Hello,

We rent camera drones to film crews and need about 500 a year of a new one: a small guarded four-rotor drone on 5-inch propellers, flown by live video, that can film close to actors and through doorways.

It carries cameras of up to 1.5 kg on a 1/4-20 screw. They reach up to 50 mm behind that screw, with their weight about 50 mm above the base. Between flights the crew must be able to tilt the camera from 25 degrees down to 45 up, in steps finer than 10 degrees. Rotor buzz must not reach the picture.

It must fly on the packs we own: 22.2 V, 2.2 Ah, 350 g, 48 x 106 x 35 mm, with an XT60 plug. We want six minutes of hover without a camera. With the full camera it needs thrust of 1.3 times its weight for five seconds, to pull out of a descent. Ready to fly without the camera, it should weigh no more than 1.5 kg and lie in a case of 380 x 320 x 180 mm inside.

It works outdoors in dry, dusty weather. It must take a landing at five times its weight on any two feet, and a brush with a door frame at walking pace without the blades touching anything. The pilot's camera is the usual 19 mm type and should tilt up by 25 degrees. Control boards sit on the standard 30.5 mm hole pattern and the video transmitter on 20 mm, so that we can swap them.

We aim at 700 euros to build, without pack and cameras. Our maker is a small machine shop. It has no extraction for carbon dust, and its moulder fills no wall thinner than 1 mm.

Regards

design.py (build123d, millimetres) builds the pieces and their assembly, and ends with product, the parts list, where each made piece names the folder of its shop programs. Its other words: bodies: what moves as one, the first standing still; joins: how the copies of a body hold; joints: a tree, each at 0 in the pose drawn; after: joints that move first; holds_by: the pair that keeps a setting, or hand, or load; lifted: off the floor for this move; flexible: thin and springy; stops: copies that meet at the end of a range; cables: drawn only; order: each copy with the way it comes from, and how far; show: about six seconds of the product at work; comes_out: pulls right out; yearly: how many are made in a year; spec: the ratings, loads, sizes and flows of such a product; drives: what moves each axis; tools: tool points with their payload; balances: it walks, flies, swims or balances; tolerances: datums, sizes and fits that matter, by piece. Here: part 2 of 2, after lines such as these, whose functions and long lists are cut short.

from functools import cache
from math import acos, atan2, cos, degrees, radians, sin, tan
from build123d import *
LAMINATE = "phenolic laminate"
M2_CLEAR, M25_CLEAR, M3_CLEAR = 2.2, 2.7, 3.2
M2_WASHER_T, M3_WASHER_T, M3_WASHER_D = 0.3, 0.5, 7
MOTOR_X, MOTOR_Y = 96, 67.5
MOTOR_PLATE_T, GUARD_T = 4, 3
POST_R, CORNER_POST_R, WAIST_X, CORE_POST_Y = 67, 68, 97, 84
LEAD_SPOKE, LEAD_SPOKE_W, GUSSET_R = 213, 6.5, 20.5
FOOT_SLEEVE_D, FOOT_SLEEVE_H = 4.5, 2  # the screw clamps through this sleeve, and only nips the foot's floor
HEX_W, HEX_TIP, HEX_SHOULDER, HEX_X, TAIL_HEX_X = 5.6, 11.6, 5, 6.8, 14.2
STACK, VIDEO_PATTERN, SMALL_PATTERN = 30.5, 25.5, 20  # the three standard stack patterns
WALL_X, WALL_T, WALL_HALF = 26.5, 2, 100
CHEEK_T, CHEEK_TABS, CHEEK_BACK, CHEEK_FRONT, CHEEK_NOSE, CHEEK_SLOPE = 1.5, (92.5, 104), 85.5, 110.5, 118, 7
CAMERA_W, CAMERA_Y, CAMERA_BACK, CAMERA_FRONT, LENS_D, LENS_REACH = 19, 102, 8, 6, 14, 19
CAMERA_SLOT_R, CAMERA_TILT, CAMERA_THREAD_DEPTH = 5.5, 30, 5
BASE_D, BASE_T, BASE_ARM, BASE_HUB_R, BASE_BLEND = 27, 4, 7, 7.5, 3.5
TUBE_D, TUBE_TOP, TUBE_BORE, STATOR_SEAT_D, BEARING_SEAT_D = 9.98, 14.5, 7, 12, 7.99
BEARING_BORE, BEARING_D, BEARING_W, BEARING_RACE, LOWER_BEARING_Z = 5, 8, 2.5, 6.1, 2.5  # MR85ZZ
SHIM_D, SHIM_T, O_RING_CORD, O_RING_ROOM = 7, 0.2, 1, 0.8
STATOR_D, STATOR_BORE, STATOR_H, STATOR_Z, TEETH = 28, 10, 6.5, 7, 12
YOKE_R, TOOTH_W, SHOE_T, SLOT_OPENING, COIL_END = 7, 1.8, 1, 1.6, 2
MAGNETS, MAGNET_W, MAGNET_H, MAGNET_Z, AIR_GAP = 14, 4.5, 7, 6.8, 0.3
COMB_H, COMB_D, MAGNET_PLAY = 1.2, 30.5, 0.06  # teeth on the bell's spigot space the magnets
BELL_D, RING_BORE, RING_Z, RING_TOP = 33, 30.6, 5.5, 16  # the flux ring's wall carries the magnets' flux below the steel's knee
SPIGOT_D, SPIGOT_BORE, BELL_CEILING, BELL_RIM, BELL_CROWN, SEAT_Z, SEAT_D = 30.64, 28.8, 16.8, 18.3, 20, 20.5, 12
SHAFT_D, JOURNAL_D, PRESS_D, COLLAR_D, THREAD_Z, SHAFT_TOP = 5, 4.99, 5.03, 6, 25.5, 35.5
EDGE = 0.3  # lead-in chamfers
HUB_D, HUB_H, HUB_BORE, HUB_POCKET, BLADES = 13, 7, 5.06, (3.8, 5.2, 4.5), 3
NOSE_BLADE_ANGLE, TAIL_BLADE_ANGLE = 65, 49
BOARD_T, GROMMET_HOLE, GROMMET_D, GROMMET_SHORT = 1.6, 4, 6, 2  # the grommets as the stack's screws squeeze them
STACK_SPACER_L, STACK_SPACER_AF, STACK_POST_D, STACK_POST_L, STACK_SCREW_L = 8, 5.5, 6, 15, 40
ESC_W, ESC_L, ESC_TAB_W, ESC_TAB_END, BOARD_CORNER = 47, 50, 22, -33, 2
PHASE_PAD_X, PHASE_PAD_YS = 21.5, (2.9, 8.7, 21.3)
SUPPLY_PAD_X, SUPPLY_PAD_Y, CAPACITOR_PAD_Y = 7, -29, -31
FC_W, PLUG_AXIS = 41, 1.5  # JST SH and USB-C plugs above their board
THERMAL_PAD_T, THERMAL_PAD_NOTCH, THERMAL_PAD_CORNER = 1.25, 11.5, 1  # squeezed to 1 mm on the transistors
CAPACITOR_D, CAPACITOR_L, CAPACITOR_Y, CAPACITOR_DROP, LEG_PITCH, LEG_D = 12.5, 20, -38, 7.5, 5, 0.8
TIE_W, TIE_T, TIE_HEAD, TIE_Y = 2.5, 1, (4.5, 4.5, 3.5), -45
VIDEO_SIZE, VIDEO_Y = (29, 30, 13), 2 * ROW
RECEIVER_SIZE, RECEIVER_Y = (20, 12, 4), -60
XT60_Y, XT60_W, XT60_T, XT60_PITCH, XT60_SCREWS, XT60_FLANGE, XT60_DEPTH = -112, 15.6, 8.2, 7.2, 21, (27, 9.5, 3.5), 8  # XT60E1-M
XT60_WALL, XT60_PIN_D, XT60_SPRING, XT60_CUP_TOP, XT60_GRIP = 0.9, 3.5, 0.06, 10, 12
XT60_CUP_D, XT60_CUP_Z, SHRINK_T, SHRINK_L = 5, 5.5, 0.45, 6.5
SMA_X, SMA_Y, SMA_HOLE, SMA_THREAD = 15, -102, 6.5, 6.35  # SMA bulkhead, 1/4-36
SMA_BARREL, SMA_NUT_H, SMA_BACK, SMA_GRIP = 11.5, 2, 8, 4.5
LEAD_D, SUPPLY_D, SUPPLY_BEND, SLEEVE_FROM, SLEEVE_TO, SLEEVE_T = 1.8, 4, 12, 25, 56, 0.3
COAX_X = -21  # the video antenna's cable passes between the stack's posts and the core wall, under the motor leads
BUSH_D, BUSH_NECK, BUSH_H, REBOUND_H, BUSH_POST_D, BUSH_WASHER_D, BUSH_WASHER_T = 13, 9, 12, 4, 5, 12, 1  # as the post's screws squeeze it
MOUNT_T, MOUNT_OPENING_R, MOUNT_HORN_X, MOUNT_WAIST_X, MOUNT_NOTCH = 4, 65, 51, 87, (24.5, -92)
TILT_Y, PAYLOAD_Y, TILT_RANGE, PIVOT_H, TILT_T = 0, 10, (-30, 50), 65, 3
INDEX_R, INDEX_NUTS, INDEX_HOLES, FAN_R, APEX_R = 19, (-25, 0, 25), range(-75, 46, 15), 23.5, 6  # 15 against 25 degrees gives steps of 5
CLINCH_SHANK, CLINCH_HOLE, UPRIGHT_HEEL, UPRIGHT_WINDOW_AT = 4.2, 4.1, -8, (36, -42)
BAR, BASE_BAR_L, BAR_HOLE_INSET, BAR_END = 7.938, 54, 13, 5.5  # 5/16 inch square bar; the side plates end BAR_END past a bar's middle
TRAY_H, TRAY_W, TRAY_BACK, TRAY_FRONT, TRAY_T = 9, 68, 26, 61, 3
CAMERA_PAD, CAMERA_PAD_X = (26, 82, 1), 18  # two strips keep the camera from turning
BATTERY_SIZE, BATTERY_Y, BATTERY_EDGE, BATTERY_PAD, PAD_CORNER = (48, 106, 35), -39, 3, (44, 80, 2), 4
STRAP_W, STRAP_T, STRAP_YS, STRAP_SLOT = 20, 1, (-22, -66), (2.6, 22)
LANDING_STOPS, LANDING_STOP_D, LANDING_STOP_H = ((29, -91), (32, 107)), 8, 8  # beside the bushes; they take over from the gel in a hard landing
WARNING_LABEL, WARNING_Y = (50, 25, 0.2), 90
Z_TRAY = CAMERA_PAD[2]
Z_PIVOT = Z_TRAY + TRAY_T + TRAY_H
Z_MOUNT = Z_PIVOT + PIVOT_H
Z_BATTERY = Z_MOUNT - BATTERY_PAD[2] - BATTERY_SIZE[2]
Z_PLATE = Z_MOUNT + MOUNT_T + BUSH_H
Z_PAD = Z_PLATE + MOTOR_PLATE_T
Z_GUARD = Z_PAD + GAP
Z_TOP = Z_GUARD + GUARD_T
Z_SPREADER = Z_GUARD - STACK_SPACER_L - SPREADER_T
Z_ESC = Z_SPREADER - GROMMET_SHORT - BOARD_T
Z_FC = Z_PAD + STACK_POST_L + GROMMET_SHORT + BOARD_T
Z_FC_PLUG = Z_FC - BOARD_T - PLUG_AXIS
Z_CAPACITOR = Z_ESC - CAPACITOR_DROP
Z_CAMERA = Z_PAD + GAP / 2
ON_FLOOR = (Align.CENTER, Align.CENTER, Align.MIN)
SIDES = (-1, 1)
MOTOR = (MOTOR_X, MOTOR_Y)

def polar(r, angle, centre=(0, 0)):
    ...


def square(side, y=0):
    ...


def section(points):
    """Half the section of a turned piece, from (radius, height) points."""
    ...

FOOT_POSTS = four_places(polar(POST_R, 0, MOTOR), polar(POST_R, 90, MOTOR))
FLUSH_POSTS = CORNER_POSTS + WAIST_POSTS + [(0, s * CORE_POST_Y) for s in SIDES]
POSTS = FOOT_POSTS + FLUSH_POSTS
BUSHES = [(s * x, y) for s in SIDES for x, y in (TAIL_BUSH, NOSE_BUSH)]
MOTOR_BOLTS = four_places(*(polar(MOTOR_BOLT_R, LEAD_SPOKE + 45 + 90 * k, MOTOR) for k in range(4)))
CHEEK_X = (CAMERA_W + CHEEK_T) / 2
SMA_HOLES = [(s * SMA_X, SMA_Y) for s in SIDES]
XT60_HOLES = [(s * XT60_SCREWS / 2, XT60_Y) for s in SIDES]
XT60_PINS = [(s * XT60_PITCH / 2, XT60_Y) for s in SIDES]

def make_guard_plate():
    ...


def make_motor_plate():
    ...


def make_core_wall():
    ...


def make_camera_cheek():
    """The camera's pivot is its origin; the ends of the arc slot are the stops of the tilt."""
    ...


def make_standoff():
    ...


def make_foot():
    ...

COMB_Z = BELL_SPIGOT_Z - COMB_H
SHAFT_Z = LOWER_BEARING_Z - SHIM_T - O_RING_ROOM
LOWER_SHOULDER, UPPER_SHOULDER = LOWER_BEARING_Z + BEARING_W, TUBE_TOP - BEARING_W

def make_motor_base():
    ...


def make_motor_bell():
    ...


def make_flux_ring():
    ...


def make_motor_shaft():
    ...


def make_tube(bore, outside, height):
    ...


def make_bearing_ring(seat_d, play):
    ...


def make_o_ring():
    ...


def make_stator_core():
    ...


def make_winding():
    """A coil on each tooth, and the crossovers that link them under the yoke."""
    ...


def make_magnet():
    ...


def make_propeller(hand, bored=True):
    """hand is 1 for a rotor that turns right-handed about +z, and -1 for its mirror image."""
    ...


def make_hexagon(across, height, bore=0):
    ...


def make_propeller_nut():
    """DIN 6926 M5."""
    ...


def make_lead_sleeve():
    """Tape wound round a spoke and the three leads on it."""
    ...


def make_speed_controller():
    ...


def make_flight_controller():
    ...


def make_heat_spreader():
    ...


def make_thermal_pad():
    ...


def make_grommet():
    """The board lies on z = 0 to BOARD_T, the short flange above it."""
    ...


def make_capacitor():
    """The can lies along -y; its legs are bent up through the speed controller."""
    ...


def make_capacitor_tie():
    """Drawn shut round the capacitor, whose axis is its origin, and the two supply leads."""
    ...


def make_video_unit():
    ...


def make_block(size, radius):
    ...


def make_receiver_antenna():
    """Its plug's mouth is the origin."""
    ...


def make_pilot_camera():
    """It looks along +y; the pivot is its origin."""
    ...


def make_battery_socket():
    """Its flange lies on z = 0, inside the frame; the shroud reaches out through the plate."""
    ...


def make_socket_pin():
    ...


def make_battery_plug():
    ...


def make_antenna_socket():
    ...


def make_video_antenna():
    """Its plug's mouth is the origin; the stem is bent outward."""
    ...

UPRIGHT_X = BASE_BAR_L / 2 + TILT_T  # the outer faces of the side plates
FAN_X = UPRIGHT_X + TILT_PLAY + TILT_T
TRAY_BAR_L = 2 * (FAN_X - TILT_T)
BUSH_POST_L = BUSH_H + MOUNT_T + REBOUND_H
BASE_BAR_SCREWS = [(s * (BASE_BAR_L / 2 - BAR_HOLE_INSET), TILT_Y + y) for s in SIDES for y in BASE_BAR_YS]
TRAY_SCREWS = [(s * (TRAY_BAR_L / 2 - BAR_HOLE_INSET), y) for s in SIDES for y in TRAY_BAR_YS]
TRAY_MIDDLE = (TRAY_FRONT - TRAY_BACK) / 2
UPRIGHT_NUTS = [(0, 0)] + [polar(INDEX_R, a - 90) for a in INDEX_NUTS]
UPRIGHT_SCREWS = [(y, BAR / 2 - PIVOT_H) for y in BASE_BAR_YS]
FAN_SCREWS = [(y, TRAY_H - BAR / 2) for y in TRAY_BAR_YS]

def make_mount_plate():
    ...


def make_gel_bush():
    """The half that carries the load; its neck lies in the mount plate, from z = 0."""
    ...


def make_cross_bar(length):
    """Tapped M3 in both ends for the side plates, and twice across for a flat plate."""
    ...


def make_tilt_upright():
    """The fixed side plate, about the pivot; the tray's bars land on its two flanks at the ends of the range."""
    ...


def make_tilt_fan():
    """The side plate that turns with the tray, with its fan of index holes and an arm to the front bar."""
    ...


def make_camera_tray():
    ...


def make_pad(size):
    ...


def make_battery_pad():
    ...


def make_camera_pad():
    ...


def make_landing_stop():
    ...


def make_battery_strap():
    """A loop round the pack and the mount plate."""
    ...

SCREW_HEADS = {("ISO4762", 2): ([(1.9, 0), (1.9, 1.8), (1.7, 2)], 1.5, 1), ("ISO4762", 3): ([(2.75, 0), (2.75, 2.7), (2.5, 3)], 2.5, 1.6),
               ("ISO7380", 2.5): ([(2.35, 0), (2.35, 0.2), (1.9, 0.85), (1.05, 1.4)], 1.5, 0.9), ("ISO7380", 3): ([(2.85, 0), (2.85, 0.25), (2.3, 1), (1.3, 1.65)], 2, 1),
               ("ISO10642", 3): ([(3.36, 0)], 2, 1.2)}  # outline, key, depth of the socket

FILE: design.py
@cache
def make_screw(standard, d, length):
    head, key, depth = SCREW_HEADS[standard, d]
    neck, top = (d / 2 - head[0][0]) * (standard == "ISO10642"), head[-1][1]
    with BuildPart() as screw:
        revolve(section([(0, -length), (0.4 * d, -length), (d / 2, 0.1 * d - length), (d / 2, neck), *head, (0, top)]))
        with Locations((0, 0, top - depth)):
            add(make_hexagon(key, depth), mode=Mode.SUBTRACT)
    return screw.part


def make_stack_spacer():
    with BuildPart() as spacer:
        Cylinder(0.59 * STACK_SPACER_AF, STACK_SPACER_L, align=ON_FLOOR)
        chamfer(spacer.edges().filter_by(GeomType.CIRCLE), 0.08 * STACK_SPACER_AF)
        with BuildSketch():
            RegularPolygon(STACK_SPACER_AF / 2, 6, major_radius=False, rotation=30)
        extrude(amount=STACK_SPACER_L, mode=Mode.INTERSECT)
        Hole(3 / 2)
    return spacer.part


def make_press_nut():
    with BuildPart() as nut:
        revolve(section([(1.5, -0.9), (CLINCH_SHANK / 2, -0.9), (CLINCH_SHANK / 2, 0), (3.15, 0), (3.15, 1.5), (1.5, 1.5)]))
    return nut.part


# ---------------------------------------------------------------- places

# Rotors 1 to 4 as the flight controller counts them: side, end, and sense about +z
ROTORS = [(-1, -1, 1), (-1, 1, -1), (1, -1, -1), (1, 1, 1)]


def mirrored(angle, sx, sy):
    return (angle if sx > 0 else 180 - angle) * sy


def motor_at(rotor, angle=0, z=0):
    return Location((rotor[0] * MOTOR_X, rotor[1] * MOTOR_Y, Z_PAD + z), (0, 0, angle))


def lead_angle(rotor):
    return mirrored(LEAD_SPOKE, *rotor[:2])


def blade_angle(rotor):
    return mirrored(NOSE_BLADE_ANGLE if rotor[1] > 0 else TAIL_BLADE_ANGLE, rotor[0], 1)


def facing_up(places, z):
    return [Location((x, y, z)) for x, y in places]


def facing_down(places, z):
    return [Location((x, y, z), (0, 180, 0)) for x, y in places]


def across(x, y, z, way=1):
    """A place whose own z points along +x or -x; its own x points to the nose."""
    return Plane((x, y, z), x_dir=(0, 1, 0), z_dir=(way, 0, 0)).location


def on_mount(x, points, way=1):
    """Places on both sides of the payload mount, facing out or in; a point is (ahead of the pivot, away from the frame)."""
    return [across(s * x, TILT_Y + u, Z_PIVOT - h, s * way) for s in SIDES for u, h in points]


if __name__ == "__main__":
    standoff, foot, wall, cheek = make_standoff(), make_foot(), make_core_wall(), make_camera_cheek()
    base, core, winding, bell, ring, shaft, magnet = make_motor_base(), make_stator_core(), make_winding(), make_motor_bell(), make_flux_ring(), make_motor_shaft(), make_magnet()
    outer_ring, inner_ring = make_bearing_ring(BEARING_D, 0.02), make_bearing_ring(BEARING_BORE, 0)
    end_washer, propeller_nut, sleeve, grommet, pin, bush = make_tube(M3_CLEAR, M3_WASHER_D, M3_WASHER_T), make_propeller_nut(), make_lead_sleeve(), make_grommet(), make_socket_pin(), make_gel_bush()
    upright, fan, base_bar, tray_bar, strap = make_tilt_upright(), make_tilt_fan(), make_cross_bar(BASE_BAR_L), make_cross_bar(TRAY_BAR_L), make_battery_strap()
    stack_spacer, m2_nut, sma_nut, press_nut = make_stack_spacer(), make_hexagon(4, 1.6, 2), make_hexagon(8, SMA_NUT_H, SMA_THREAD), make_press_nut()
    foot_sleeve, shrink, sma_socket = make_tube(M3_CLEAR, FOOT_SLEEVE_D, FOOT_SLEEVE_H), make_tube(XT60_CUP_D + 0.05, XT60_CUP_D + 2 * SHRINK_T, SHRINK_L), make_antenna_socket()
    button, sunk = make_screw("ISO7380", 3, 8), make_screw("ISO10642", 3, 8)
    bearing_places = [motor_at(r, z=z) for r in ROTORS for z in (LOWER_BEARING_Z, UPPER_SHOULDER)]
    rotor_xy = [(r[0] * MOTOR_X, r[1] * MOTOR_Y) for r in ROTORS]
    video_holes = square(SMALL_PATTERN, VIDEO_Y)
    camera_places = [across(s * (CHEEK_X + CHEEK_T / 2), CAMERA_Y - y, Z_CAMERA, s) for s in SIDES for y in (0, CAMERA_SLOT_R)]
    assembly = Compound(children=[
        Location((0, 0, Z_PLATE)) * make_motor_plate(),  # Motor plate-1
        Location((0, 0, Z_GUARD)) * make_guard_plate(),  # Guard plate-1
        *[across(s * WALL_X - WALL_T / 2, 0, Z_CAMERA) * wall for s in SIDES],  # Core wall
        *[across(s * CHEEK_X - CHEEK_T / 2, CAMERA_Y, Z_CAMERA) * cheek for s in SIDES],  # Camera cheek
        *[p * standoff for p in facing_up(POSTS, Z_PAD)],  # Standoff
        *[p * foot for p in facing_up(FOOT_POSTS, Z_TOP)],  # Foot
        *[p * foot_sleeve for p in facing_up(FOOT_POSTS, Z_TOP)],  # Foot sleeve
        *[p * make_screw("ISO7380", 3, 10) for p in facing_down(POSTS, Z_PLATE)],  # Frame screw, thread lock
        *[p * sunk for p in facing_up(FLUSH_POSTS, Z_TOP)],  # Guard screw, thread lock
        *[p * make_screw("ISO4762", 3, 10) for p in facing_up(FOOT_POSTS, Z_TOP + FOOT_SLEEVE_H)],  # Foot screw, thread lock
        *[motor_at(r, lead_angle(r) + 45) * base for r in ROTORS],  # Motor base
        *[motor_at(r, lead_angle(r)) * core for r in ROTORS],  # Stator core
        *[motor_at(r, lead_angle(r)) * winding for r in ROTORS],  # Stator winding
        *[p * outer_ring for p in bearing_places],  # Bearing outer ring
        *[p * inner_ring for p in bearing_places],  # Bearing inner ring
        *[motor_at(r) * shaft for r in ROTORS],  # Motor shaft
        *[motor_at(r, blade_angle(r)) * bell for r in ROTORS],  # Motor bell
        *[motor_at(r) * ring for r in ROTORS],  # Rotor flux ring
        *[motor_at(r, blade_angle(r) + 360 * k / MAGNETS) * magnet for r in ROTORS for k in range(MAGNETS)],  # Rotor magnet
        *[motor_at(r, z=LOWER_BEARING_Z - SHIM_T) * make_tube(SHAFT_D + 0.05, SHIM_D, SHIM_T) for r in ROTORS],  # Bearing shim
        *[motor_at(r, z=SHAFT_Z + O_RING_ROOM / 2) * make_o_ring() for r in ROTORS],  # Preload O-ring
        *[p * end_washer for p in facing_down(rotor_xy, Z_PAD + SHAFT_Z)],  # Shaft washer
        *[p * make_screw("ISO7380", 3, 6) for p in facing_down(rotor_xy, Z_PAD + SHAFT_Z - M3_WASHER_T)],  # Shaft screw, thread lock
        *[p * button for p in facing_down(MOTOR_BOLTS, Z_PLATE)],  # Motor screw, thread lock
        *[motor_at(r, blade_angle(r), SEAT_Z) * make_propeller(1) for r in ROTORS if r[2] > 0],  # Propeller CW
        *[motor_at(r, blade_angle(r), SEAT_Z) * make_propeller(-1) for r in ROTORS if r[2] < 0],  # Propeller CCW
        *[motor_at(r, z=SEAT_Z + HUB_H) * propeller_nut for r in ROTORS],  # Shaft lock nut
        *[motor_at(r, lead_angle(r), -MOTOR_PLATE_T) * sleeve for r in ROTORS],  # Lead sleeve
        Location((0, 0, Z_ESC)) * make_speed_controller(),  # Speed controller-1
        Location((0, 0, Z_FC), (0, 180, 0)) * make_flight_controller(),  # Flight controller-1
        Location((0, 0, Z_SPREADER)) * make_heat_spreader(),  # Heat spreader-1
        Location((0, 0, Z_SPREADER - THERMAL_PAD_T)) * make_thermal_pad(),  # Thermal pad-1
        *[p * grommet for p in facing_up(square(STACK), Z_ESC) + facing_down(square(STACK), Z_FC)],  # Stack grommet
        *[p * make_tube(3, STACK_POST_D, STACK_POST_L) for p in facing_up(square(STACK), Z_PAD)],  # Stack post
        *[p * make_screw("ISO7380", 3, STACK_SCREW_L) for p in facing_down(square(STACK), Z_PLATE)],  # Stack screw, thread lock
        *[p * stack_spacer for p in facing_down(square(STACK), Z_GUARD)],  # Stack spacer
        *[p * make_screw("ISO10642", 3, 6) for p in facing_up(square(STACK), Z_TOP)],  # Spacer screw, thread lock
        Location((0, CAPACITOR_Y, Z_CAPACITOR)) * make_capacitor(),  # Capacitor-1
        Location((0, TIE_Y, Z_CAPACITOR)) * make_capacitor_tie(),  # Capacitor tie-1
        Location((0, VIDEO_Y, Z_PAD)) * make_video_unit(),  # Video unit-1
        *[p * make_screw("ISO4762", 2, 20) for p in facing_down(video_holes, Z_PLATE)],  # Video screw, thread lock
        *[p * m2_nut for p in facing_up(video_holes, Z_PAD + VIDEO_SIZE[2])],  # Video nut
        Location((0, RECEIVER_Y, Z_PAD)) * make_block(RECEIVER_SIZE, 0.8),  # Receiver-1
        Location((0, CAMERA_Y, Z_CAMERA)) * make_pilot_camera(),  # Pilot camera-1
        *[p * make_tube(M2_CLEAR, 5, M2_WASHER_T) for p in camera_places],  # Camera washer
        *[p * Pos(0, 0, M2_WASHER_T) * make_screw("ISO4762", 2, 6) for p in camera_places],  # Camera screw, thread lock
        Location((0, XT60_Y, Z_PAD)) * make_battery_socket(),  # Battery socket-1
        *[p * pin for p in facing_up(XT60_PINS, Z_PAD)],  # Socket pin
        *[p * shrink for p in facing_up(XT60_PINS, Z_PAD + XT60_CUP_Z)],  # Pin sleeve
        *[p * make_screw("ISO7380", 2.5, 8) for p in facing_down(XT60_HOLES, Z_PLATE)],  # Socket screw, thread lock
        Location((0, XT60_Y, Z_PAD)) * make_battery_plug(),  # Battery plug-1
        *[p * sma_socket for p in facing_up(SMA_HOLES, Z_PAD)],  # Antenna socket
        *[p * sma_nut for p in facing_down(SMA_HOLES, Z_PLATE)],  # Antenna nut
        Location((-SMA_X, SMA_Y, Z_PAD - SMA_BARREL + SMA_GRIP)) * make_video_antenna(),  # Video antenna-1
        Location((SMA_X, SMA_Y, Z_PAD - SMA_BARREL + SMA_GRIP)) * make_receiver_antenna(),  # Receiver antenna-1
        *[p * bush for p in facing_up(BUSHES, Z_MOUNT)],  # Gel bush
        *[p * make_tube(BUSH_POST_D, BUSH_D, REBOUND_H) for p in facing_down(BUSHES, Z_MOUNT)],  # Gel rebound ring
        *[p * make_tube(3, BUSH_POST_D, BUSH_POST_L) for p in facing_down(BUSHES, Z_PLATE)],  # Bush post
        *[p * make_tube(M3_CLEAR, BUSH_WASHER_D, BUSH_WASHER_T) for p in facing_down(BUSHES, Z_PLATE - BUSH_POST_L)],  # Bush washer
        *[p * make_screw("ISO7380", 3, 10) for p in facing_up(BUSHES, Z_PAD) + facing_down(BUSHES, Z_PLATE - BUSH_POST_L - BUSH_WASHER_T)],  # Bush screw, thread lock
        Location((0, 0, Z_MOUNT)) * make_mount_plate(),  # Mount plate-1
        *[p * make_landing_stop() for p in facing_up([(s * x, y) for s in SIDES for x, y in LANDING_STOPS], Z_MOUNT + MOUNT_T)],  # Landing stop
        Location((0, WARNING_Y, Z_MOUNT - WARNING_LABEL[2])) * make_pad(WARNING_LABEL),  # Warning label-1
        *[Location((0, TILT_Y + u, Z_PIVOT - h)) * base_bar for u, h in UPRIGHT_SCREWS],  # Base bar
        *[across(s * (UPRIGHT_X - TILT_T / 2) + TILT_T / 2, TILT_Y, Z_PIVOT, -1) * upright for s in SIDES],  # Tilt upright
        *[p * press_nut for p in on_mount(BASE_BAR_L / 2, UPRIGHT_NUTS, -1)],  # Press nut
        *[p * button for p in on_mount(UPRIGHT_X, UPRIGHT_SCREWS) + on_mount(FAN_X, FAN_SCREWS)],  # Bar screw, thread lock
        *[p * make_screw("ISO7380", 3, 10) for p in facing_up(BASE_BAR_SCREWS, Z_MOUNT + MOUNT_T)],  # Base screw, thread lock
        *[across(s * (FAN_X - TILT_T / 2) + TILT_T / 2, TILT_Y, Z_PIVOT, -1) * fan for s in SIDES],  # Tilt fan
        *[Location((0, TILT_Y + u, Z_PIVOT - h)) * tray_bar for u, h in FAN_SCREWS],  # Tray bar
        Location((0, TILT_Y, Z_TRAY + TRAY_T), (0, 180, 0)) * make_camera_tray(),  # Camera tray-1
        *[p * sunk for p in facing_down([(x, TILT_Y + y) for x, y in TRAY_SCREWS], Z_TRAY)],  # Tray screw, thread lock
        *[Location((s * CAMERA_PAD_X, TILT_Y + TRAY_MIDDLE, 0)) * make_camera_pad() for s in SIDES],  # Camera pad
        *[p * button for p in on_mount(FAN_X, [(0, 0)])],  # Pivot screw, thread lock
        *[p * button for p in on_mount(FAN_X, [(0, -INDEX_R)])],  # Index screw, thread lock
        Location((0, sum(STRAP_YS) / 2, Z_MOUNT - BATTERY_PAD[2])) * make_battery_pad(),  # Battery pad-1
        Location((0, BATTERY_Y, Z_BATTERY)) * make_block(BATTERY_SIZE, BATTERY_EDGE),  # Battery-1
        *[Location((0, y, Z_BATTERY)) * strap for y in STRAP_YS],  # Battery strap
    ])


# ---------------------------------------------------------------- wiring

def cable(d, colour, *points):
    """Each point is a place and the cable's direction there, on the frame unless a body's name comes first."""
    return {"d": d, "finish": colour + " rubber", "through": [list(p) if isinstance(p[0], str) else ["frame", *p] for p in points]}


def motor_leads(rotor):
    sx, sy, _ = rotor
    way, leads = polar(1, LEAD_SPOKE), []
    for k, pad_y in enumerate(reversed(PHASE_PAD_YS)):
        on_spoke = lambda r: polar((k - 1) * (LEAD_D + 0.1), LEAD_SPOKE + 90, polar(r, LEAD_SPOKE, MOTOR))
        low, x = LEAD_D / 2 + 0.05, PHASE_PAD_X + 0.5
        points = [((*on_spoke(11), STATOR_Z - COIL_END), (*way, -1.2)), ((*on_spoke(21), low), (*way, 0)), ((*on_spoke(SLEEVE_TO + 6), low), (*way, 0)),
                  ((*on_spoke(83.5), 9), (*way, 0.9)), ((x, (21, 15, 9.8)[k], 17), (0, -0.75 * k, 1)), ((PHASE_PAD_X, pad_y, Z_ESC - Z_PAD), (0, -0.1 * k, 1))]
        leads.append(cable(LEAD_D, "black", *[([sx * x, sy * y, Z_PAD + z], [sx * u, sy * v, w]) for (x, y, z), (u, v, w) in points]))
    return leads


def supply_leads(side, colour):
    x, pin, plug_end = side * SUPPLY_PAD_X, side * XT60_PITCH / 2, Z_PAD - XT60_DEPTH - XT60_GRIP
    bend, up, down, aft = SUPPLY_BEND, [0, 0, 1], [0, 0, -1], [0, -1, 0]
    return [cable(SUPPLY_D, colour, ([x, SUPPLY_PAD_Y, Z_ESC], down), ([x, SUPPLY_PAD_Y - bend, Z_ESC - bend], aft), ([x, CAPACITOR_Y - CAPACITOR_L, Z_ESC - bend], aft),
                  ([(x + pin) / 2, XT60_Y + bend, Z_PAD + XT60_CUP_TOP + bend], [-0.12 * side, -1, 0]), ([pin, XT60_Y, Z_PAD + XT60_CUP_TOP], down)),
            cable(SUPPLY_D, colour, ([pin, BATTERY_Y - BATTERY_SIZE[1] / 2, plug_end - bend - 5], [0, -1, 0]), ([pin, XT60_Y, plug_end], up))]


def ribbon(colours, *points):
    """The wires of a 1 mm pitch plug, side by side; each point is (x, y, z, dy, dz)."""
    return [cable(0.8, colour, *[([x + k - (len(colours) - 1) / 2, y, z], [0, dy, dz]) for x, y, z, dy, dz in points]) for k, colour in enumerate(colours)]


Z_ESC_PLUG, Z_STACK_PLUG = Z_ESC + BOARD_T + PLUG_AXIS, Z_FC + PLUG_AXIS
Z_VIDEO_TOP = Z_PAD + VIDEO_SIZE[2]

# Rails:   22.2 V, 60 A    battery, XT60 plug and socket, two 12 AWG leads, speed controller (1000 uF across its pads); a laden hover takes 40 A and full throttle 85 A
#                          the flight controller reads the shunt and eases the throttle to keep the pack under 100 A, and under the plug's 60 A after 10 s
#          22.2 V, 1 A     speed controller to flight controller, through a 2 A fuse and the stack lead
#          10 V, 3.3 V     gate drivers and processors, from the speed controller's own regulators
#          9 V, 2.5 A      flight controller to video unit and, through that, the pilot camera
#          5 V, 3 A        flight controller to receiver and its 3.3 V regulator (processor, gyro, barometer, log memory)
# Motors:  1 to 4, each on one bridge of the speed controller by three leads along its spoke; rotor position from the back-EMF; no brake
#          25 A in the windings at the rated torque, 51 A at the peak; the peak comes at part duty and lasts under 0.1 s, so the pack gives far less
#          a pull-down on each gate driver's input keeps the bridges off until their processor runs
# Signals: four throttle lines and the current in the stack lead; a serial port each for video unit and receiver
# Stop:    the transmitter's arming switch and the link-loss failsafe, through the receiver; the plug isolates
# Pack:    charged off the craft; it has no cut-out or fuse, since one that tripped would drop the craft; the flight controller watches its voltage and current
cables = [
    *[lead for rotor in ROTORS for lead in motor_leads(rotor)],
    *supply_leads(1, "red"), *supply_leads(-1, "black"),
    *ribbon(["black"] * 8, (0, ESC_L / 2, Z_ESC_PLUG, 1, 0), (0, ESC_L / 2 + 4.5, (Z_ESC_PLUG + Z_STACK_PLUG) / 2, 0, -1), (0, ESC_L / 2, Z_STACK_PLUG, -1, 0), (0, FC_W / 2, Z_STACK_PLUG, -1, 0)),
    *ribbon(["orange", "orange", "yellow", "green", "black", "white"], (0, FC_W / 2, Z_FC_PLUG, 1, 0), (-4, VIDEO_Y - 10, Z_VIDEO_TOP + 4, 1, 0.1), (-4, VIDEO_Y + 6, Z_VIDEO_TOP + 5, 1, 0),
            (-3, VIDEO_Y + 13, Z_VIDEO_TOP, 0.4, -1)),
    # The receiver's lead, from pin 4 to pin 1 of its socket: RX, TX, ground, 5 V
    *ribbon(["yellow", "white", "black", "red"], (0, -FC_W / 2, Z_FC_PLUG, -1, 0), (0, -33, Z_PAD + 8, -1, -0.9), (0, RECEIVER_Y + RECEIVER_SIZE[1] / 2, Z_PAD + 2, -1, 0)),
    # The camera's lead lies in a loop over the video unit
    cable(2, "black", ("pilot camera", [6, CAMERA_Y - CAMERA_BACK, Z_CAMERA], [0, -1, 0]), ([7, CORE_POST_Y - 4, Z_CAMERA - 1], [0, -1, -0.1]), ([-6, VIDEO_Y + 22, Z_VIDEO_TOP + 4], [-1, -0.1, 0]),
          ([-18, VIDEO_Y + 13, Z_VIDEO_TOP + 3], [0, -1, -0.1]), ([-9, VIDEO_Y + 5, Z_VIDEO_TOP + 1.3], [1, 0, 0]), ([9, VIDEO_Y + 6, Z_VIDEO_TOP + 1.3], [1, 0, 0]),
          ([16, VIDEO_Y - 1, Z_VIDEO_TOP + 4], [0, -1, 0.4]), ([9, VIDEO_Y - 8, Z_VIDEO_TOP + 5.5], [-1, -0.4, -0.3]), ([3, VIDEO_Y - 11, Z_VIDEO_TOP], [-0.4, -0.3, -1])),
    cable(1.8, "white", ([-VIDEO_SIZE[0] / 2, VIDEO_Y - 4, Z_PAD + 4], [-1, -1, 0]), ([COAX_X, 28, Z_PAD + 3], [0, -1, 0]), ([COAX_X, -16, Z_PAD + 4], [0, -1, 0.3]),
          ([-15, -42, Z_PAD + 26], [0, -1, 0.7]), ([-13.5, -68, Z_PAD + 32], [0, -1, 0]), ([-19.5, -95, Z_PAD + 25], [-0.1, -1, -0.8]), ([-SMA_X, SMA_Y, Z_PAD + SMA_BACK], [0, 0, -1])),
    cable(1.1, "black", ([HEX_X, RECEIVER_Y - RECEIVER_SIZE[1] / 2, Z_PAD + 2.2], [0, -1, 0]), ([SMA_X - 1, SMA_Y + 7, Z_PAD + SMA_BACK + 7], [0.2, -1, 0]),
          ([SMA_X, SMA_Y, Z_PAD + SMA_BACK], [0, 0, -1])),
]


# ---------------------------------------------------------------- product

def copies(name, first, last=None):
    return [f"{name}-{k}" for k in (range(first, last + 1) if last else range(1, first + 1))]


def put(names, way=None, travel=None, **more):
    return {"put": [names] if isinstance(names, str) else names, **({"from": way, "travel": travel} if way else {}), **more}


def thread(male, d, pitch, start, end):
    return {"male": male, "d": d, "pitch": pitch, "from": start, "to": end}


def magnets(n):
    return copies("Rotor magnet", (n - 1) * MAGNETS + 1, n * MAGNETS)


def bearing(k):
    return [f"Bearing outer ring-{k}", f"Bearing inner ring-{k}"]


UP, DOWN, RIGHT, LEFT = [0, 0, 1], [0, 0, -1], [1, 0, 0], [-1, 0, 0]
NUMBERS = range(1, len(ROTORS) + 1)
PROPELLERS = ["Propeller CW-1", "Propeller CCW-1", "Propeller CCW-2", "Propeller CW-2"]
INDEX_OUT = 17 * 360


def motor_steps(n):
    """Once its glue has set, each rotor is spun on a balancing machine and trimmed to G6.3 (0.05 g mm) with epoxy putty inside the bell's spigot."""
    return [{"group": f"rotor {n}", "steps": [put(f"Motor shaft-{n}"), put(f"Motor bell-{n}", UP, 25), put(f"Rotor flux ring-{n}", DOWN, 20), put(magnets(n), DOWN, 15)]},
            {"group": f"motor {n}", "steps": [put(f"Motor base-{n}"), put(bearing(2 * n - 1), DOWN, 8), put(bearing(2 * n), UP, 8), put([f"Stator core-{n}", f"Stator winding-{n}"], UP, 15),
                                              put(f"@rotor {n}", UP, 20), *[put(f"{name}-{n}", DOWN, 8) for name in ("Bearing shim", "Preload O-ring", "Shaft washer")], put(f"Shaft screw, thread lock-{n}", DOWN, 10)]}]


CARBON, BLACK_STEEL, MOTOR_STATOR = "#535355 plastic", "blackened steel", "wound stator 2806.5 for a brushless outrunner motor, 12 teeth, 1400 KV, 22.2 V, 25 A"
GEL_BUSH = "silicone gel vibration bush in two parts, 13 mm, for a 9 mm hole and a 5 mm post, 0.4 to 1 kg"
XT60, SMA_PLUG = "XT60E1-M panel socket, 60 A", thread(False, SMA_THREAD, 0.706, [0, 0, 0], [0, 0, -SMA_GRIP])
plate = lambda folder: {"folder": folder, "material": LAMINATE, "finish": CARBON}
screw = lambda name: {"bought": name, "finish": BLACK_STEEL}
bright = lambda name: {"bought": name, "finish": "zinc steel"}

product = {
    "name": "5-inch guarded FPV camera quadcopter",
    "yearly": 500,
    "pieces": {
        "Motor plate": plate("motor_plate"), "Guard plate": plate("guard_plate"), "Core wall": plate("core_wall"), "Camera cheek": plate("camera_cheek"),
        "Mount plate": plate("mount_plate"), "Tilt upright": plate("tilt_upright"), "Tilt fan": plate("tilt_fan"), "Camera tray": plate("camera_tray"),
        "Standoff": {"folder": "standoff", "material": "aluminium 6061-T6", "finish": "black anodised"},
        "Base bar": {"folder": "base_bar", "material": "aluminium 6061-T6", "finish": "black anodised"},
        "Tray bar": {"folder": "tray_bar", "material": "aluminium 6061-T6", "finish": "black anodised"},
        "Foot": {"folder": "foot", "material": "TPU", "finish": "black plastic"},
        "Motor base": {"folder": "motor_base", "material": "aluminium 7075-T6", "finish": "black anodised"},
        "Motor bell": {"folder": "motor_bell", "material": "aluminium 7075-T6", "finish": "black anodised"},
        "Rotor flux ring": {"folder": "flux_ring", "material": "mild steel S235", "finish": "nickel"},
        "Motor shaft": {"folder": "motor_shaft", "material": "titanium grade 2", "finish": "titanium"},
        "Propeller CW": {"folder": "propeller_cw", "material": "PC", "finish": "clear"},
        "Propeller CCW": {"folder": "propeller_ccw", "material": "PC", "finish": "clear"},
        "Speed controller": {"folder": "speed_controller", "material": "FR4", "finish": "black plastic"},
        "Flight controller": {"folder": "flight_controller", "material": "FR4", "finish": "black plastic"},
        "Heat spreader": {"folder": "heat_spreader", "material": "aluminium 5052-H32", "finish": "aluminium"},
        "Thermal pad": {"folder": "thermal_pad", "material": "silicone", "finish": "grey rubber"},
        "Battery pad": {"folder": "battery_pad", "material": "foam", "finish": "black rubber"},
        "Camera pad": {"folder": "camera_pad", "material": "rubber EPDM", "finish": "black rubber"},
        "Landing stop": {"folder": "landing_stop", "material": "rubber EPDM", "finish": "black rubber"},
        "Warning label": {"bought": "self-adhesive polyester label 50 x 25, printed: keep clear until the blades stop", "material": "plastic", "finish": "#e0a020 plastic", "grams": 0.3},
        "Stator core": {"bought": MOTOR_STATOR, "material": "electrical steel", "finish": "#1c2420 paint", "grams": 14},
        "Stator winding": {"bought": MOTOR_STATOR, "material": "copper", "finish": "copper", "grams": 11},
        "Rotor magnet": {"bought": "arc magnet N52SH, 7 x 4.5 x 1", "material": "neodymium", "finish": "nickel", "grams": 0.24},
        "Bearing outer ring": {"bought": "ball bearing MR85ZZ 5 x 8 x 2.5", "material": "bearing steel", "finish": "steel", "grams": 0.25},
        "Bearing inner ring": {"bought": "ball bearing MR85ZZ 5 x 8 x 2.5", "material": "bearing steel", "finish": "steel", "grams": 0.15},
        "Bearing shim": {"bought": "brass shim washer 5 x 7 x 0.2", "material": "brass", "finish": "brass", "grams": 0.03},
        "Preload O-ring": {"bought": "ORING 5x1", "material": "rubber NBR", "finish": "black rubber"},
        "Shaft lock nut": {"bought": "flanged nylon-insert lock nut DIN 6926 M5", "material": "steel", "finish": BLACK_STEEL, "grams": 1.7, "threads": [thread(False, 5, 0.8, [0, 0, 0], [0, 0, 6.4])]},
        "Lead sleeve": {"bought": "cloth harness tape", "material": "fabric", "finish": "black fabric", "grams": 0.3, "flexible": True},
        "Stack grommet": {"bought": "silicone stack grommet M3 for a 4 mm hole", "material": "silicone", "finish": "black rubber", "grams": 0.13},
        "Capacitor": {"bought": "low-ESR electrolytic capacitor 1000 uF 35 V, 12.5 x 20", "material": "aluminium", "finish": "black plastic", "grams": 4},
        "Capacitor tie": {"bought": "cable tie 2.5 x 100, nylon, 80 N", "material": "PA6", "finish": "black plastic", "grams": 0.25, "flexible": True},
        "Stack spacer": {"bought": "hexagon standoff M3 x 8, female-female, 5.5 across flats, brass", "material": "brass", "finish": "brass", "grams": 1.41,
                         "threads": [thread(False, 3, 0.5, [0, 0, end], [0, 0, STACK_SPACER_L / 2]) for end in (0, STACK_SPACER_L)]},
        "Stack post": {"bought": "aluminium round spacer M3 x 15, threaded, outside 6", "material": "aluminium", "finish": "aluminium", "grams": 0.91,
                       "threads": [thread(False, 3, 0.5, [0, 0, 0], [0, 0, STACK_POST_L])]},
        "Foot sleeve": {"bought": "aluminium round spacer M3 x 2, plain, outside 4.5", "material": "aluminium", "finish": "aluminium", "grams": 0.04},
        "Pin sleeve": {"bought": "adhesive-lined heat-shrink sleeve 6 mm", "material": "plastic", "finish": "black rubber", "grams": 0.05, "flexible": True},
        "Video unit": {"bought": "digital video transmitter 5.8 GHz, 9 V 6 W, 20 x 20 mounting", "material": "aluminium", "finish": "aluminium", "grams": 19},
        "Receiver": {"bought": "radio control receiver 2.4 GHz, 5 V 0.3 W", "material": "FR4", "finish": "black plastic", "grams": 1.2},
        "Receiver antenna": {"bought": "stub antenna 2.4 GHz, SMA", "material": "plastic", "finish": "black plastic", "grams": 4, "threads": [SMA_PLUG]},
        "Pilot camera": {"bought": "micro FPV camera 19 mm, digital", "material": "plastic", "finish": "black plastic", "grams": 8,
                         "threads": [thread(False, 2, 0.4, [s * CAMERA_W / 2, y, 0], [s * (CAMERA_W / 2 - CAMERA_THREAD_DEPTH), y, 0]) for s in SIDES for y in (0, -CAMERA_SLOT_R)]},
        "Battery socket": {"bought": XT60, "material": "PA6", "finish": "#e0a020 plastic", "grams": 2, "threads": [thread(False, 2.5, 0.45, [x, 0, 0], [x, 0, XT60_FLANGE[2]]) for x, _ in XT60_HOLES]},
        "Socket pin": {"bought": XT60, "material": "brass", "finish": "gold", "grams": 1.3},
        "Battery plug": {"bought": "XT60H-F plug, 60 A", "material": "PA6", "finish": "#e0a020 plastic", "grams": 4.5},
        "Antenna socket": {"bought": "SMA bulkhead socket with pigtail", "material": "brass", "finish": "gold", "grams": 3, "threads": [thread(True, SMA_THREAD, 0.706, [0, 0, 0], [0, 0, -SMA_BARREL])]},
        "Antenna nut": {"bought": "SMA nut 1/4-36", "material": "brass", "finish": "gold", "grams": 0.4, "threads": [thread(False, SMA_THREAD, 0.706, [0, 0, 0], [0, 0, SMA_NUT_H])]},
        "Video antenna": {"bought": "circular polarised antenna 5.8 GHz, SMA", "material": "plastic", "finish": "light grey plastic", "grams": 7, "threads": [SMA_PLUG]},
        "Gel bush": {"bought": GEL_BUSH, "material": "silicone", "finish": "dark grey rubber", "grams": 1.5},
        "Gel rebound ring": {"bought": GEL_BUSH, "material": "silicone", "finish": "dark grey rubber", "grams": 0.5},
        "Bush post": {"bought": "aluminium round spacer M3 x 20, threaded, outside 5", "material": "aluminium", "finish": "black anodised", "grams": 0.75,
                      "threads": [thread(False, 3, 0.5, [0, 0, end], [0, 0, BUSH_POST_L / 2]) for end in (0, BUSH_POST_L)]},
        "Bush washer": {"bought": "penny washer M3, 12 x 1, zinc steel", "material": "mild steel", "finish": "zinc steel", "grams": 0.82},
        "Battery": {"bought": "lithium polymer battery pack 6S, 22.2 V, 2.2 Ah, 75 C", "material": "plastic", "finish": "grey plastic", "grams": 350},
        "Battery strap": {"bought": "hook-and-loop battery strap 20 x 250", "material": "fabric", "finish": "black fabric", "grams": 5, "flexible": True},
        "Frame screw, thread lock": screw("ISO7380 M3x10"), "Guard screw, thread lock": bright("ISO10642 M3x8"), "Foot screw, thread lock": screw("ISO4762 M3x10"),
        "Motor screw, thread lock": screw("ISO7380 M3x8"), "Bush screw, thread lock": screw("ISO7380 M3x10"), "Bar screw, thread lock": screw("ISO7380 M3x8"),
        "Tray screw, thread lock": screw("ISO10642 M3x8"), "Pivot screw, thread lock": screw("ISO7380 M3x8"), "Index screw, thread lock": screw("ISO7380 M3x8"),
        "Base screw, thread lock": screw("ISO7380 M3x10"), "Shaft screw, thread lock": screw("ISO7380 M3x6"), "Socket screw, thread lock": screw("ISO7380 M2.5x8"),

        "Stack screw, thread lock": {**screw("button head stack screw M3 x 40, fully threaded, class 10.9"), "material": "steel", "grams": 1.9,
                                     "threads": [thread(True, 3, 0.5, [0, 0, 0], [0, 0, -STACK_SCREW_L])]},
        "Spacer screw, thread lock": bright("ISO10642 M3x6"),
        "Video screw, thread lock": bright("ISO4762 M2x20"), "Camera screw, thread lock": screw("ISO4762 M2x6"), "Camera washer": screw("ISO7089 M2"),
        "Shaft washer": {"bought": "ISO7089 M3"}, "Video nut": {"bought": "ISO4032 M2"},
        "Press nut": {"bought": "CLINCH M3"},  # a broaching nut, whose knurled shank cuts into the laminate
    },
    "bodies": {
        "frame": ["Motor plate-1"],
        **{f"rotor {n}": [f"{name}-{n}" for name in ("Motor shaft", "Motor bell", "Rotor flux ring", "Bearing shim", "Preload O-ring", "Shaft washer", "Shaft screw, thread lock", "Shaft lock nut")]
           + copies("Bearing inner ring", 2 * n - 1, 2 * n) + magnets(n) + [PROPELLERS[n - 1]] for n in NUMBERS},
        "pilot camera": ["Pilot camera-1", *copies("Camera screw, thread lock", 4), *copies("Camera washer", 4)],
        "tray": ["Camera tray-1", *copies("Tilt fan", 2), *copies("Tray bar", 2), *copies("Camera pad", 2), *copies("Tray screw, thread lock", 4), *copies("Bar screw, thread lock", 5, 8)],
        "index screw 1": ["Index screw, thread lock-1"], "index screw 2": ["Index screw, thread lock-2"],
    },
    "joins": [
        *[join for n in NUMBERS for join in ([f"Stator core-{n}", f"Motor base-{n}", "glue"], [f"Motor bell-{n}", f"Motor shaft-{n}", "press"], [f"Rotor flux ring-{n}", f"Motor bell-{n}", "press"])],
        *[[f"Bearing outer ring-{k}", f"Motor base-{n}", "press"] for n in NUMBERS for k in (2 * n - 1, 2 * n)],
        *[[magnet, f"Rotor flux ring-{n}", "glue"] for n in NUMBERS for magnet in magnets(n)],
        *[[f"Press nut-{k + 1}", f"Tilt upright-{k // len(UPRIGHT_NUTS) + 1}", "press"] for k in range(2 * len(UPRIGHT_NUTS))],
        ["Capacitor-1", "Speed controller-1", "solder"], ["Capacitor tie-1", "Capacitor-1", "tie"], *[[f"Pin sleeve-{k}", f"Socket pin-{k}", "glue"] for k in (1, 2)],
        # The pads and the lead sleeves are self-adhesive, and the receiver is on double-sided tape
        ["Thermal pad-1", "Heat spreader-1", "glue"], ["Battery pad-1", "Mount plate-1", "glue"], *[[held, "Motor plate-1", "glue"] for held in ("Receiver-1", *copies("Lead sleeve", 4))],
        *[[pad, "Camera tray-1", "glue"] for pad in copies("Camera pad", 2)],
        *[[held, "Mount plate-1", "glue"] for held in ("Warning label-1", *copies("Landing stop", 4))],
        *[["Battery plug-1", pin, "press"] for pin in copies("Socket pin", 2)],  # spring contacts, which a hand pulls apart
        *[[strap, held, "tie"] for strap in copies("Battery strap", 2) for held in ("Battery-1", "Mount plate-1")],  # shut by hook and loop
    ],
    "joints": [
        *[{"name": f"rotor {n}", "type": "hinge", "on": "frame", "moves": f"rotor {n}", "at": [sx * MOTOR_X, sy * MOTOR_Y, Z_PAD + STATOR_Z], "axis": [0, 0, sense]}
          for n, (sx, sy, sense) in zip(NUMBERS, ROTORS)],
        {"name": "pilot camera tilt", "type": "hinge", "on": "frame", "moves": "pilot camera", "at": [0, CAMERA_Y, Z_CAMERA], "axis": LEFT, "range": [0, CAMERA_TILT],
         "holds_by": ["Camera washer-1", "Camera cheek-1"]},  # its four screws are eased to set it, and clamp it again
        *[{"name": f"index screw {n}", "type": "screw", "on": "frame", "moves": f"index screw {n}", "at": [s * BASE_BAR_L / 2, TILT_Y, Z_PIVOT + INDEX_R], "axis": [s, 0, 0],
           "pitch": 0.5, "range": [0, INDEX_OUT], "comes_out": True} for n, s in zip((1, 2), SIDES)],
        {"name": "payload tilt", "type": "hinge", "on": "frame", "moves": "tray", "at": [0, TILT_Y, Z_PIVOT], "axis": LEFT, "range": list(TILT_RANGE),
         "after": {"index screw 1": INDEX_OUT, "index screw 2": INDEX_OUT}, "holds_by": ["Index screw, thread lock-1", "Tilt fan-1"], "lifted": True},  # the pivot screws are eased too
    ],
    "stops": [{"joint": "payload tilt", "at": TILT_RANGE[0], "between": ["Tray bar-2", "Tilt upright-1"]}, {"joint": "payload tilt", "at": TILT_RANGE[1], "between": ["Tray bar-1", "Tilt upright-1"]},
              *[{"joint": "pilot camera tilt", "at": at, "between": ["Camera screw, thread lock-2", "Camera cheek-1"]} for at in (0, CAMERA_TILT)]],
    # The peak torque lasts only while a propeller is sped up or braked
    "drives": [{"joint": f"rotor {n}", "by": [f"Stator core-{n}", f"Rotor flux ring-{n}"], "rated": 0.17, "peak": 0.35, "speed": 26000 * 6, "brake": False} for n in NUMBERS],
    "tools": [{"on": "Camera tray-1", "at": [0, PAYLOAD_Y, 0], "payload_kg": 1.5}],
    "balances": True,
    "tolerances": {
        # The two shoulders and the journal's length set the O-ring's squeeze
        "Motor base": {"general": "ISO 2768-mK", "datums": [[BASE_HUB_R - 1, 0, 0], [BEARING_SEAT_D / 2, 0, LOWER_BEARING_Z]],
                       "features": [*({"at": [BEARING_SEAT_D / 2, 0, z + BEARING_W / 2], "size": "JS6"} for z in (LOWER_BEARING_Z, UPPER_SHOULDER)),
                                    *({"at": [(TUBE_BORE + BEARING_SEAT_D) / 4, 0, z], "place": 0.03} for z in (LOWER_SHOULDER, UPPER_SHOULDER)),
                                    {"at": [TUBE_D / 2, 0, STATOR_Z + STATOR_H / 2], "size": "h7", "position": 0.03}]},
        "Motor shaft": {"general": "ISO 2768-mK", "datums": [[(JOURNAL_D + COLLAR_D) / 4, 0, TUBE_TOP], [JOURNAL_D / 2, 0, UPPER_SHOULDER]],
                        "features": [{"at": [JOURNAL_D / 2, 0, UPPER_SHOULDER], "size": "h6"}, {"at": [PRESS_D / 2, 0, BELL_RIM], "size": "js6"},
                                     {"at": [JOURNAL_D / 2 - 2 * EDGE, 0, SHAFT_Z], "place": 0.03}]},
        "Motor bell": {"general": "ISO 2768-mK", "datums": [[COLLAR_D / 2, 0, BELL_CEILING], [SHAFT_D / 2, 0, BELL_RIM]],
                       "features": [{"at": [SHAFT_D / 2, 0, BELL_RIM], "size": "H6"}, {"at": [SPIGOT_D / 2, 0, RING_TOP - 1], "size": "js6", "position": 0.02},
                                    *({"at": [SPIGOT_BORE / 2 + EDGE, s * (MAGNET_W + MAGNET_PLAY) / 2, COMB_Z + COMB_H / 2], "place": 0.02} for s in SIDES)]},
        "Rotor flux ring": {"general": "ISO 2768-mK", "features": [{"at": [RING_BORE / 2, 0, RING_TOP - 1], "size": "H7"}]},
        **{name: {"general": "ISO 2768-mK", "datums": [[-length / 2, BAR / 3, 0]], "features": [{"at": [length / 2, BAR / 3, 0], "place": 0.05}]}
           for name, length in (("Base bar", BASE_BAR_L), ("Tray bar", TRAY_BAR_L))},
    },
    "cables": cables,
    "order": [
        *[group for n in NUMBERS for group in motor_steps(n)],
        {"group": "nose", "steps": [put("Pilot camera-1"), put("Camera cheek-1", LEFT, 5), put("Camera cheek-2", RIGHT, 5),
                                    *[put(copies(name, k, k + 1), way, 10) for k, way in ((1, LEFT), (3, RIGHT)) for name in ("Camera washer", "Camera screw, thread lock")]]},
        {"group": "speed controller", "steps": [put("Speed controller-1"), put(copies("Stack grommet", 4), DOWN, 8), put("Capacitor-1", DOWN, 12)]},
        {"group": "flight controller", "steps": [put("Flight controller-1"), put(copies("Stack grommet", 5, 8), UP, 8)]},
        {"group": "heat spreader", "steps": [put("Heat spreader-1"), put("Thermal pad-1", DOWN, 5)]},
        *[{"group": f"upright {n}", "steps": [put(f"Tilt upright-{n}"), put(copies("Press nut", 4 * n - 3, 4 * n), way, 5)]} for n, way in ((1, RIGHT), (2, LEFT))],
        {"group": "tray", "steps": [put("Camera tray-1"), put(copies("Tray bar", 2), UP, 10), put(copies("Tray screw, thread lock", 4), DOWN, 12), put(copies("Camera pad", 2), DOWN, 5),
                                    put("Tilt fan-1", LEFT, 10), put(copies("Bar screw, thread lock", 5, 6), LEFT, 12)]},
        # The tray goes on from the side with one fan, and the other fan follows, so no fork is pushed over the uprights
        {"group": "payload mount", "steps": [
            put("Mount plate-1"), put(copies("Base bar", 2), DOWN, 10), put(copies("Base screw, thread lock", 4), UP, 12), put("Battery pad-1", DOWN, 5),
            put("Warning label-1", DOWN, 5), put(copies("Landing stop", 4), UP, 5),
            put("@upright 1", LEFT, 10), put(copies("Bar screw, thread lock", 1, 2), LEFT, 12), put("@upright 2", RIGHT, 10), put(copies("Bar screw, thread lock", 3, 4), RIGHT, 12),
            put("@tray", LEFT, 70), put(["Pivot screw, thread lock-1", "Index screw, thread lock-1"], LEFT, 15),
            put("Tilt fan-2", RIGHT, 10), put(["Pivot screw, thread lock-2", "Index screw, thread lock-2", *copies("Bar screw, thread lock", 7, 8)], RIGHT, 15), put(copies("Gel bush", 4), UP, 8)]},
        put("Motor plate-1"),
        *[put(f"@motor {n}", UP, 10) for n in NUMBERS], put(copies("Motor screw, thread lock", len(MOTOR_BOLTS)), DOWN, 12), put(copies("Lead sleeve", 4), in_place="wound"),
        put(["Battery socket-1", *copies("Socket pin", 2)], UP, 15), put(copies("Pin sleeve", 2), UP, 8), put(copies("Socket screw, thread lock", 2), DOWN, 12),
        put(copies("Antenna socket", 2), UP, 15), put(copies("Antenna nut", 2), DOWN, 12),
        put(["Video unit-1", "Receiver-1"], UP, 10), put(copies("Video screw, thread lock", 4), DOWN, 25), put(copies("Video nut", 4), UP, 8),
        put(copies("Bush post", 4), DOWN, 10), put(copies("Bush screw, thread lock", 4), UP, 12),
        # The posts clamp the long screws to the motor plate, and the boards slide down them; the spacers are run down flush with the standoffs, and locked
        put(copies("Stack post", 4), UP, 10), put(copies("Stack screw, thread lock", 4), DOWN, 45), put("@flight controller", UP, 25), put("@speed controller", UP, 30),
        put("@heat spreader", UP, 10), put(copies("Stack spacer", 4), UP, 8),
        put("Capacitor tie-1", in_place="tied"),  # the leads are soldered to the seated stack, while both its sides are still open
        put(copies("Standoff", len(POSTS)), UP, 10), put(copies("Frame screw, thread lock", len(POSTS)), DOWN, 14), put("@nose", UP, 10), put(copies("Core wall", 2), UP, 45),
        put(PROPELLERS, UP, 25), put(copies("Shaft lock nut", 4), UP, 15),  # each propeller is tried on a balancer first
        put("Guard plate-1", UP, 10), put(copies("Guard screw, thread lock", len(FLUSH_POSTS)), UP, 12), put(copies("Spacer screw, thread lock", 4), UP, 10),
        put(copies("Foot sleeve", len(FOOT_POSTS)), UP, 5), put(copies("Foot", len(FOOT_POSTS)), UP, 5), put(copies("Foot screw, thread lock", len(FOOT_POSTS)), UP, 20),
        put("@payload mount", DOWN, 25), put(copies("Gel rebound ring", 4), DOWN, 8), put(copies("Bush washer", 4), DOWN, 5), put(copies("Bush screw, thread lock", 5, 8), DOWN, 12),
        put(["Video antenna-1", "Receiver antenna-1"], DOWN, 20),
        put("Battery-1", path=[[0, 0, -28], [0, -60, 0]]), put(copies("Battery strap", 2), in_place="threaded"), put("Battery plug-1", DOWN, 15),
    ],
    "show": [
        {"move": {"pilot camera tilt": 25, "index screw 1": INDEX_OUT, "index screw 2": INDEX_OUT}, "seconds": 0.8},
        {"move": {"payload tilt": -30}, "seconds": 0.6}, {"move": {"payload tilt": 45}, "seconds": 0.9}, {"move": {"payload tilt": 15}, "seconds": 0.5},
        {"move": {"index screw 1": 0, "index screw 2": 0}, "seconds": 0.5},
        {"move": {f"rotor {n}": 720 for n in NUMBERS}, "seconds": 1.2}, {"move": {f"rotor {n}": 3600 for n in NUMBERS}, "seconds": 2.2, "steady": True},
    ],
    "spec": {"grams": 1130, "volts": 22.2, "watts": 380, "run_hours": 0.1, "rpm": 26000, "use": "outdoor"},
}
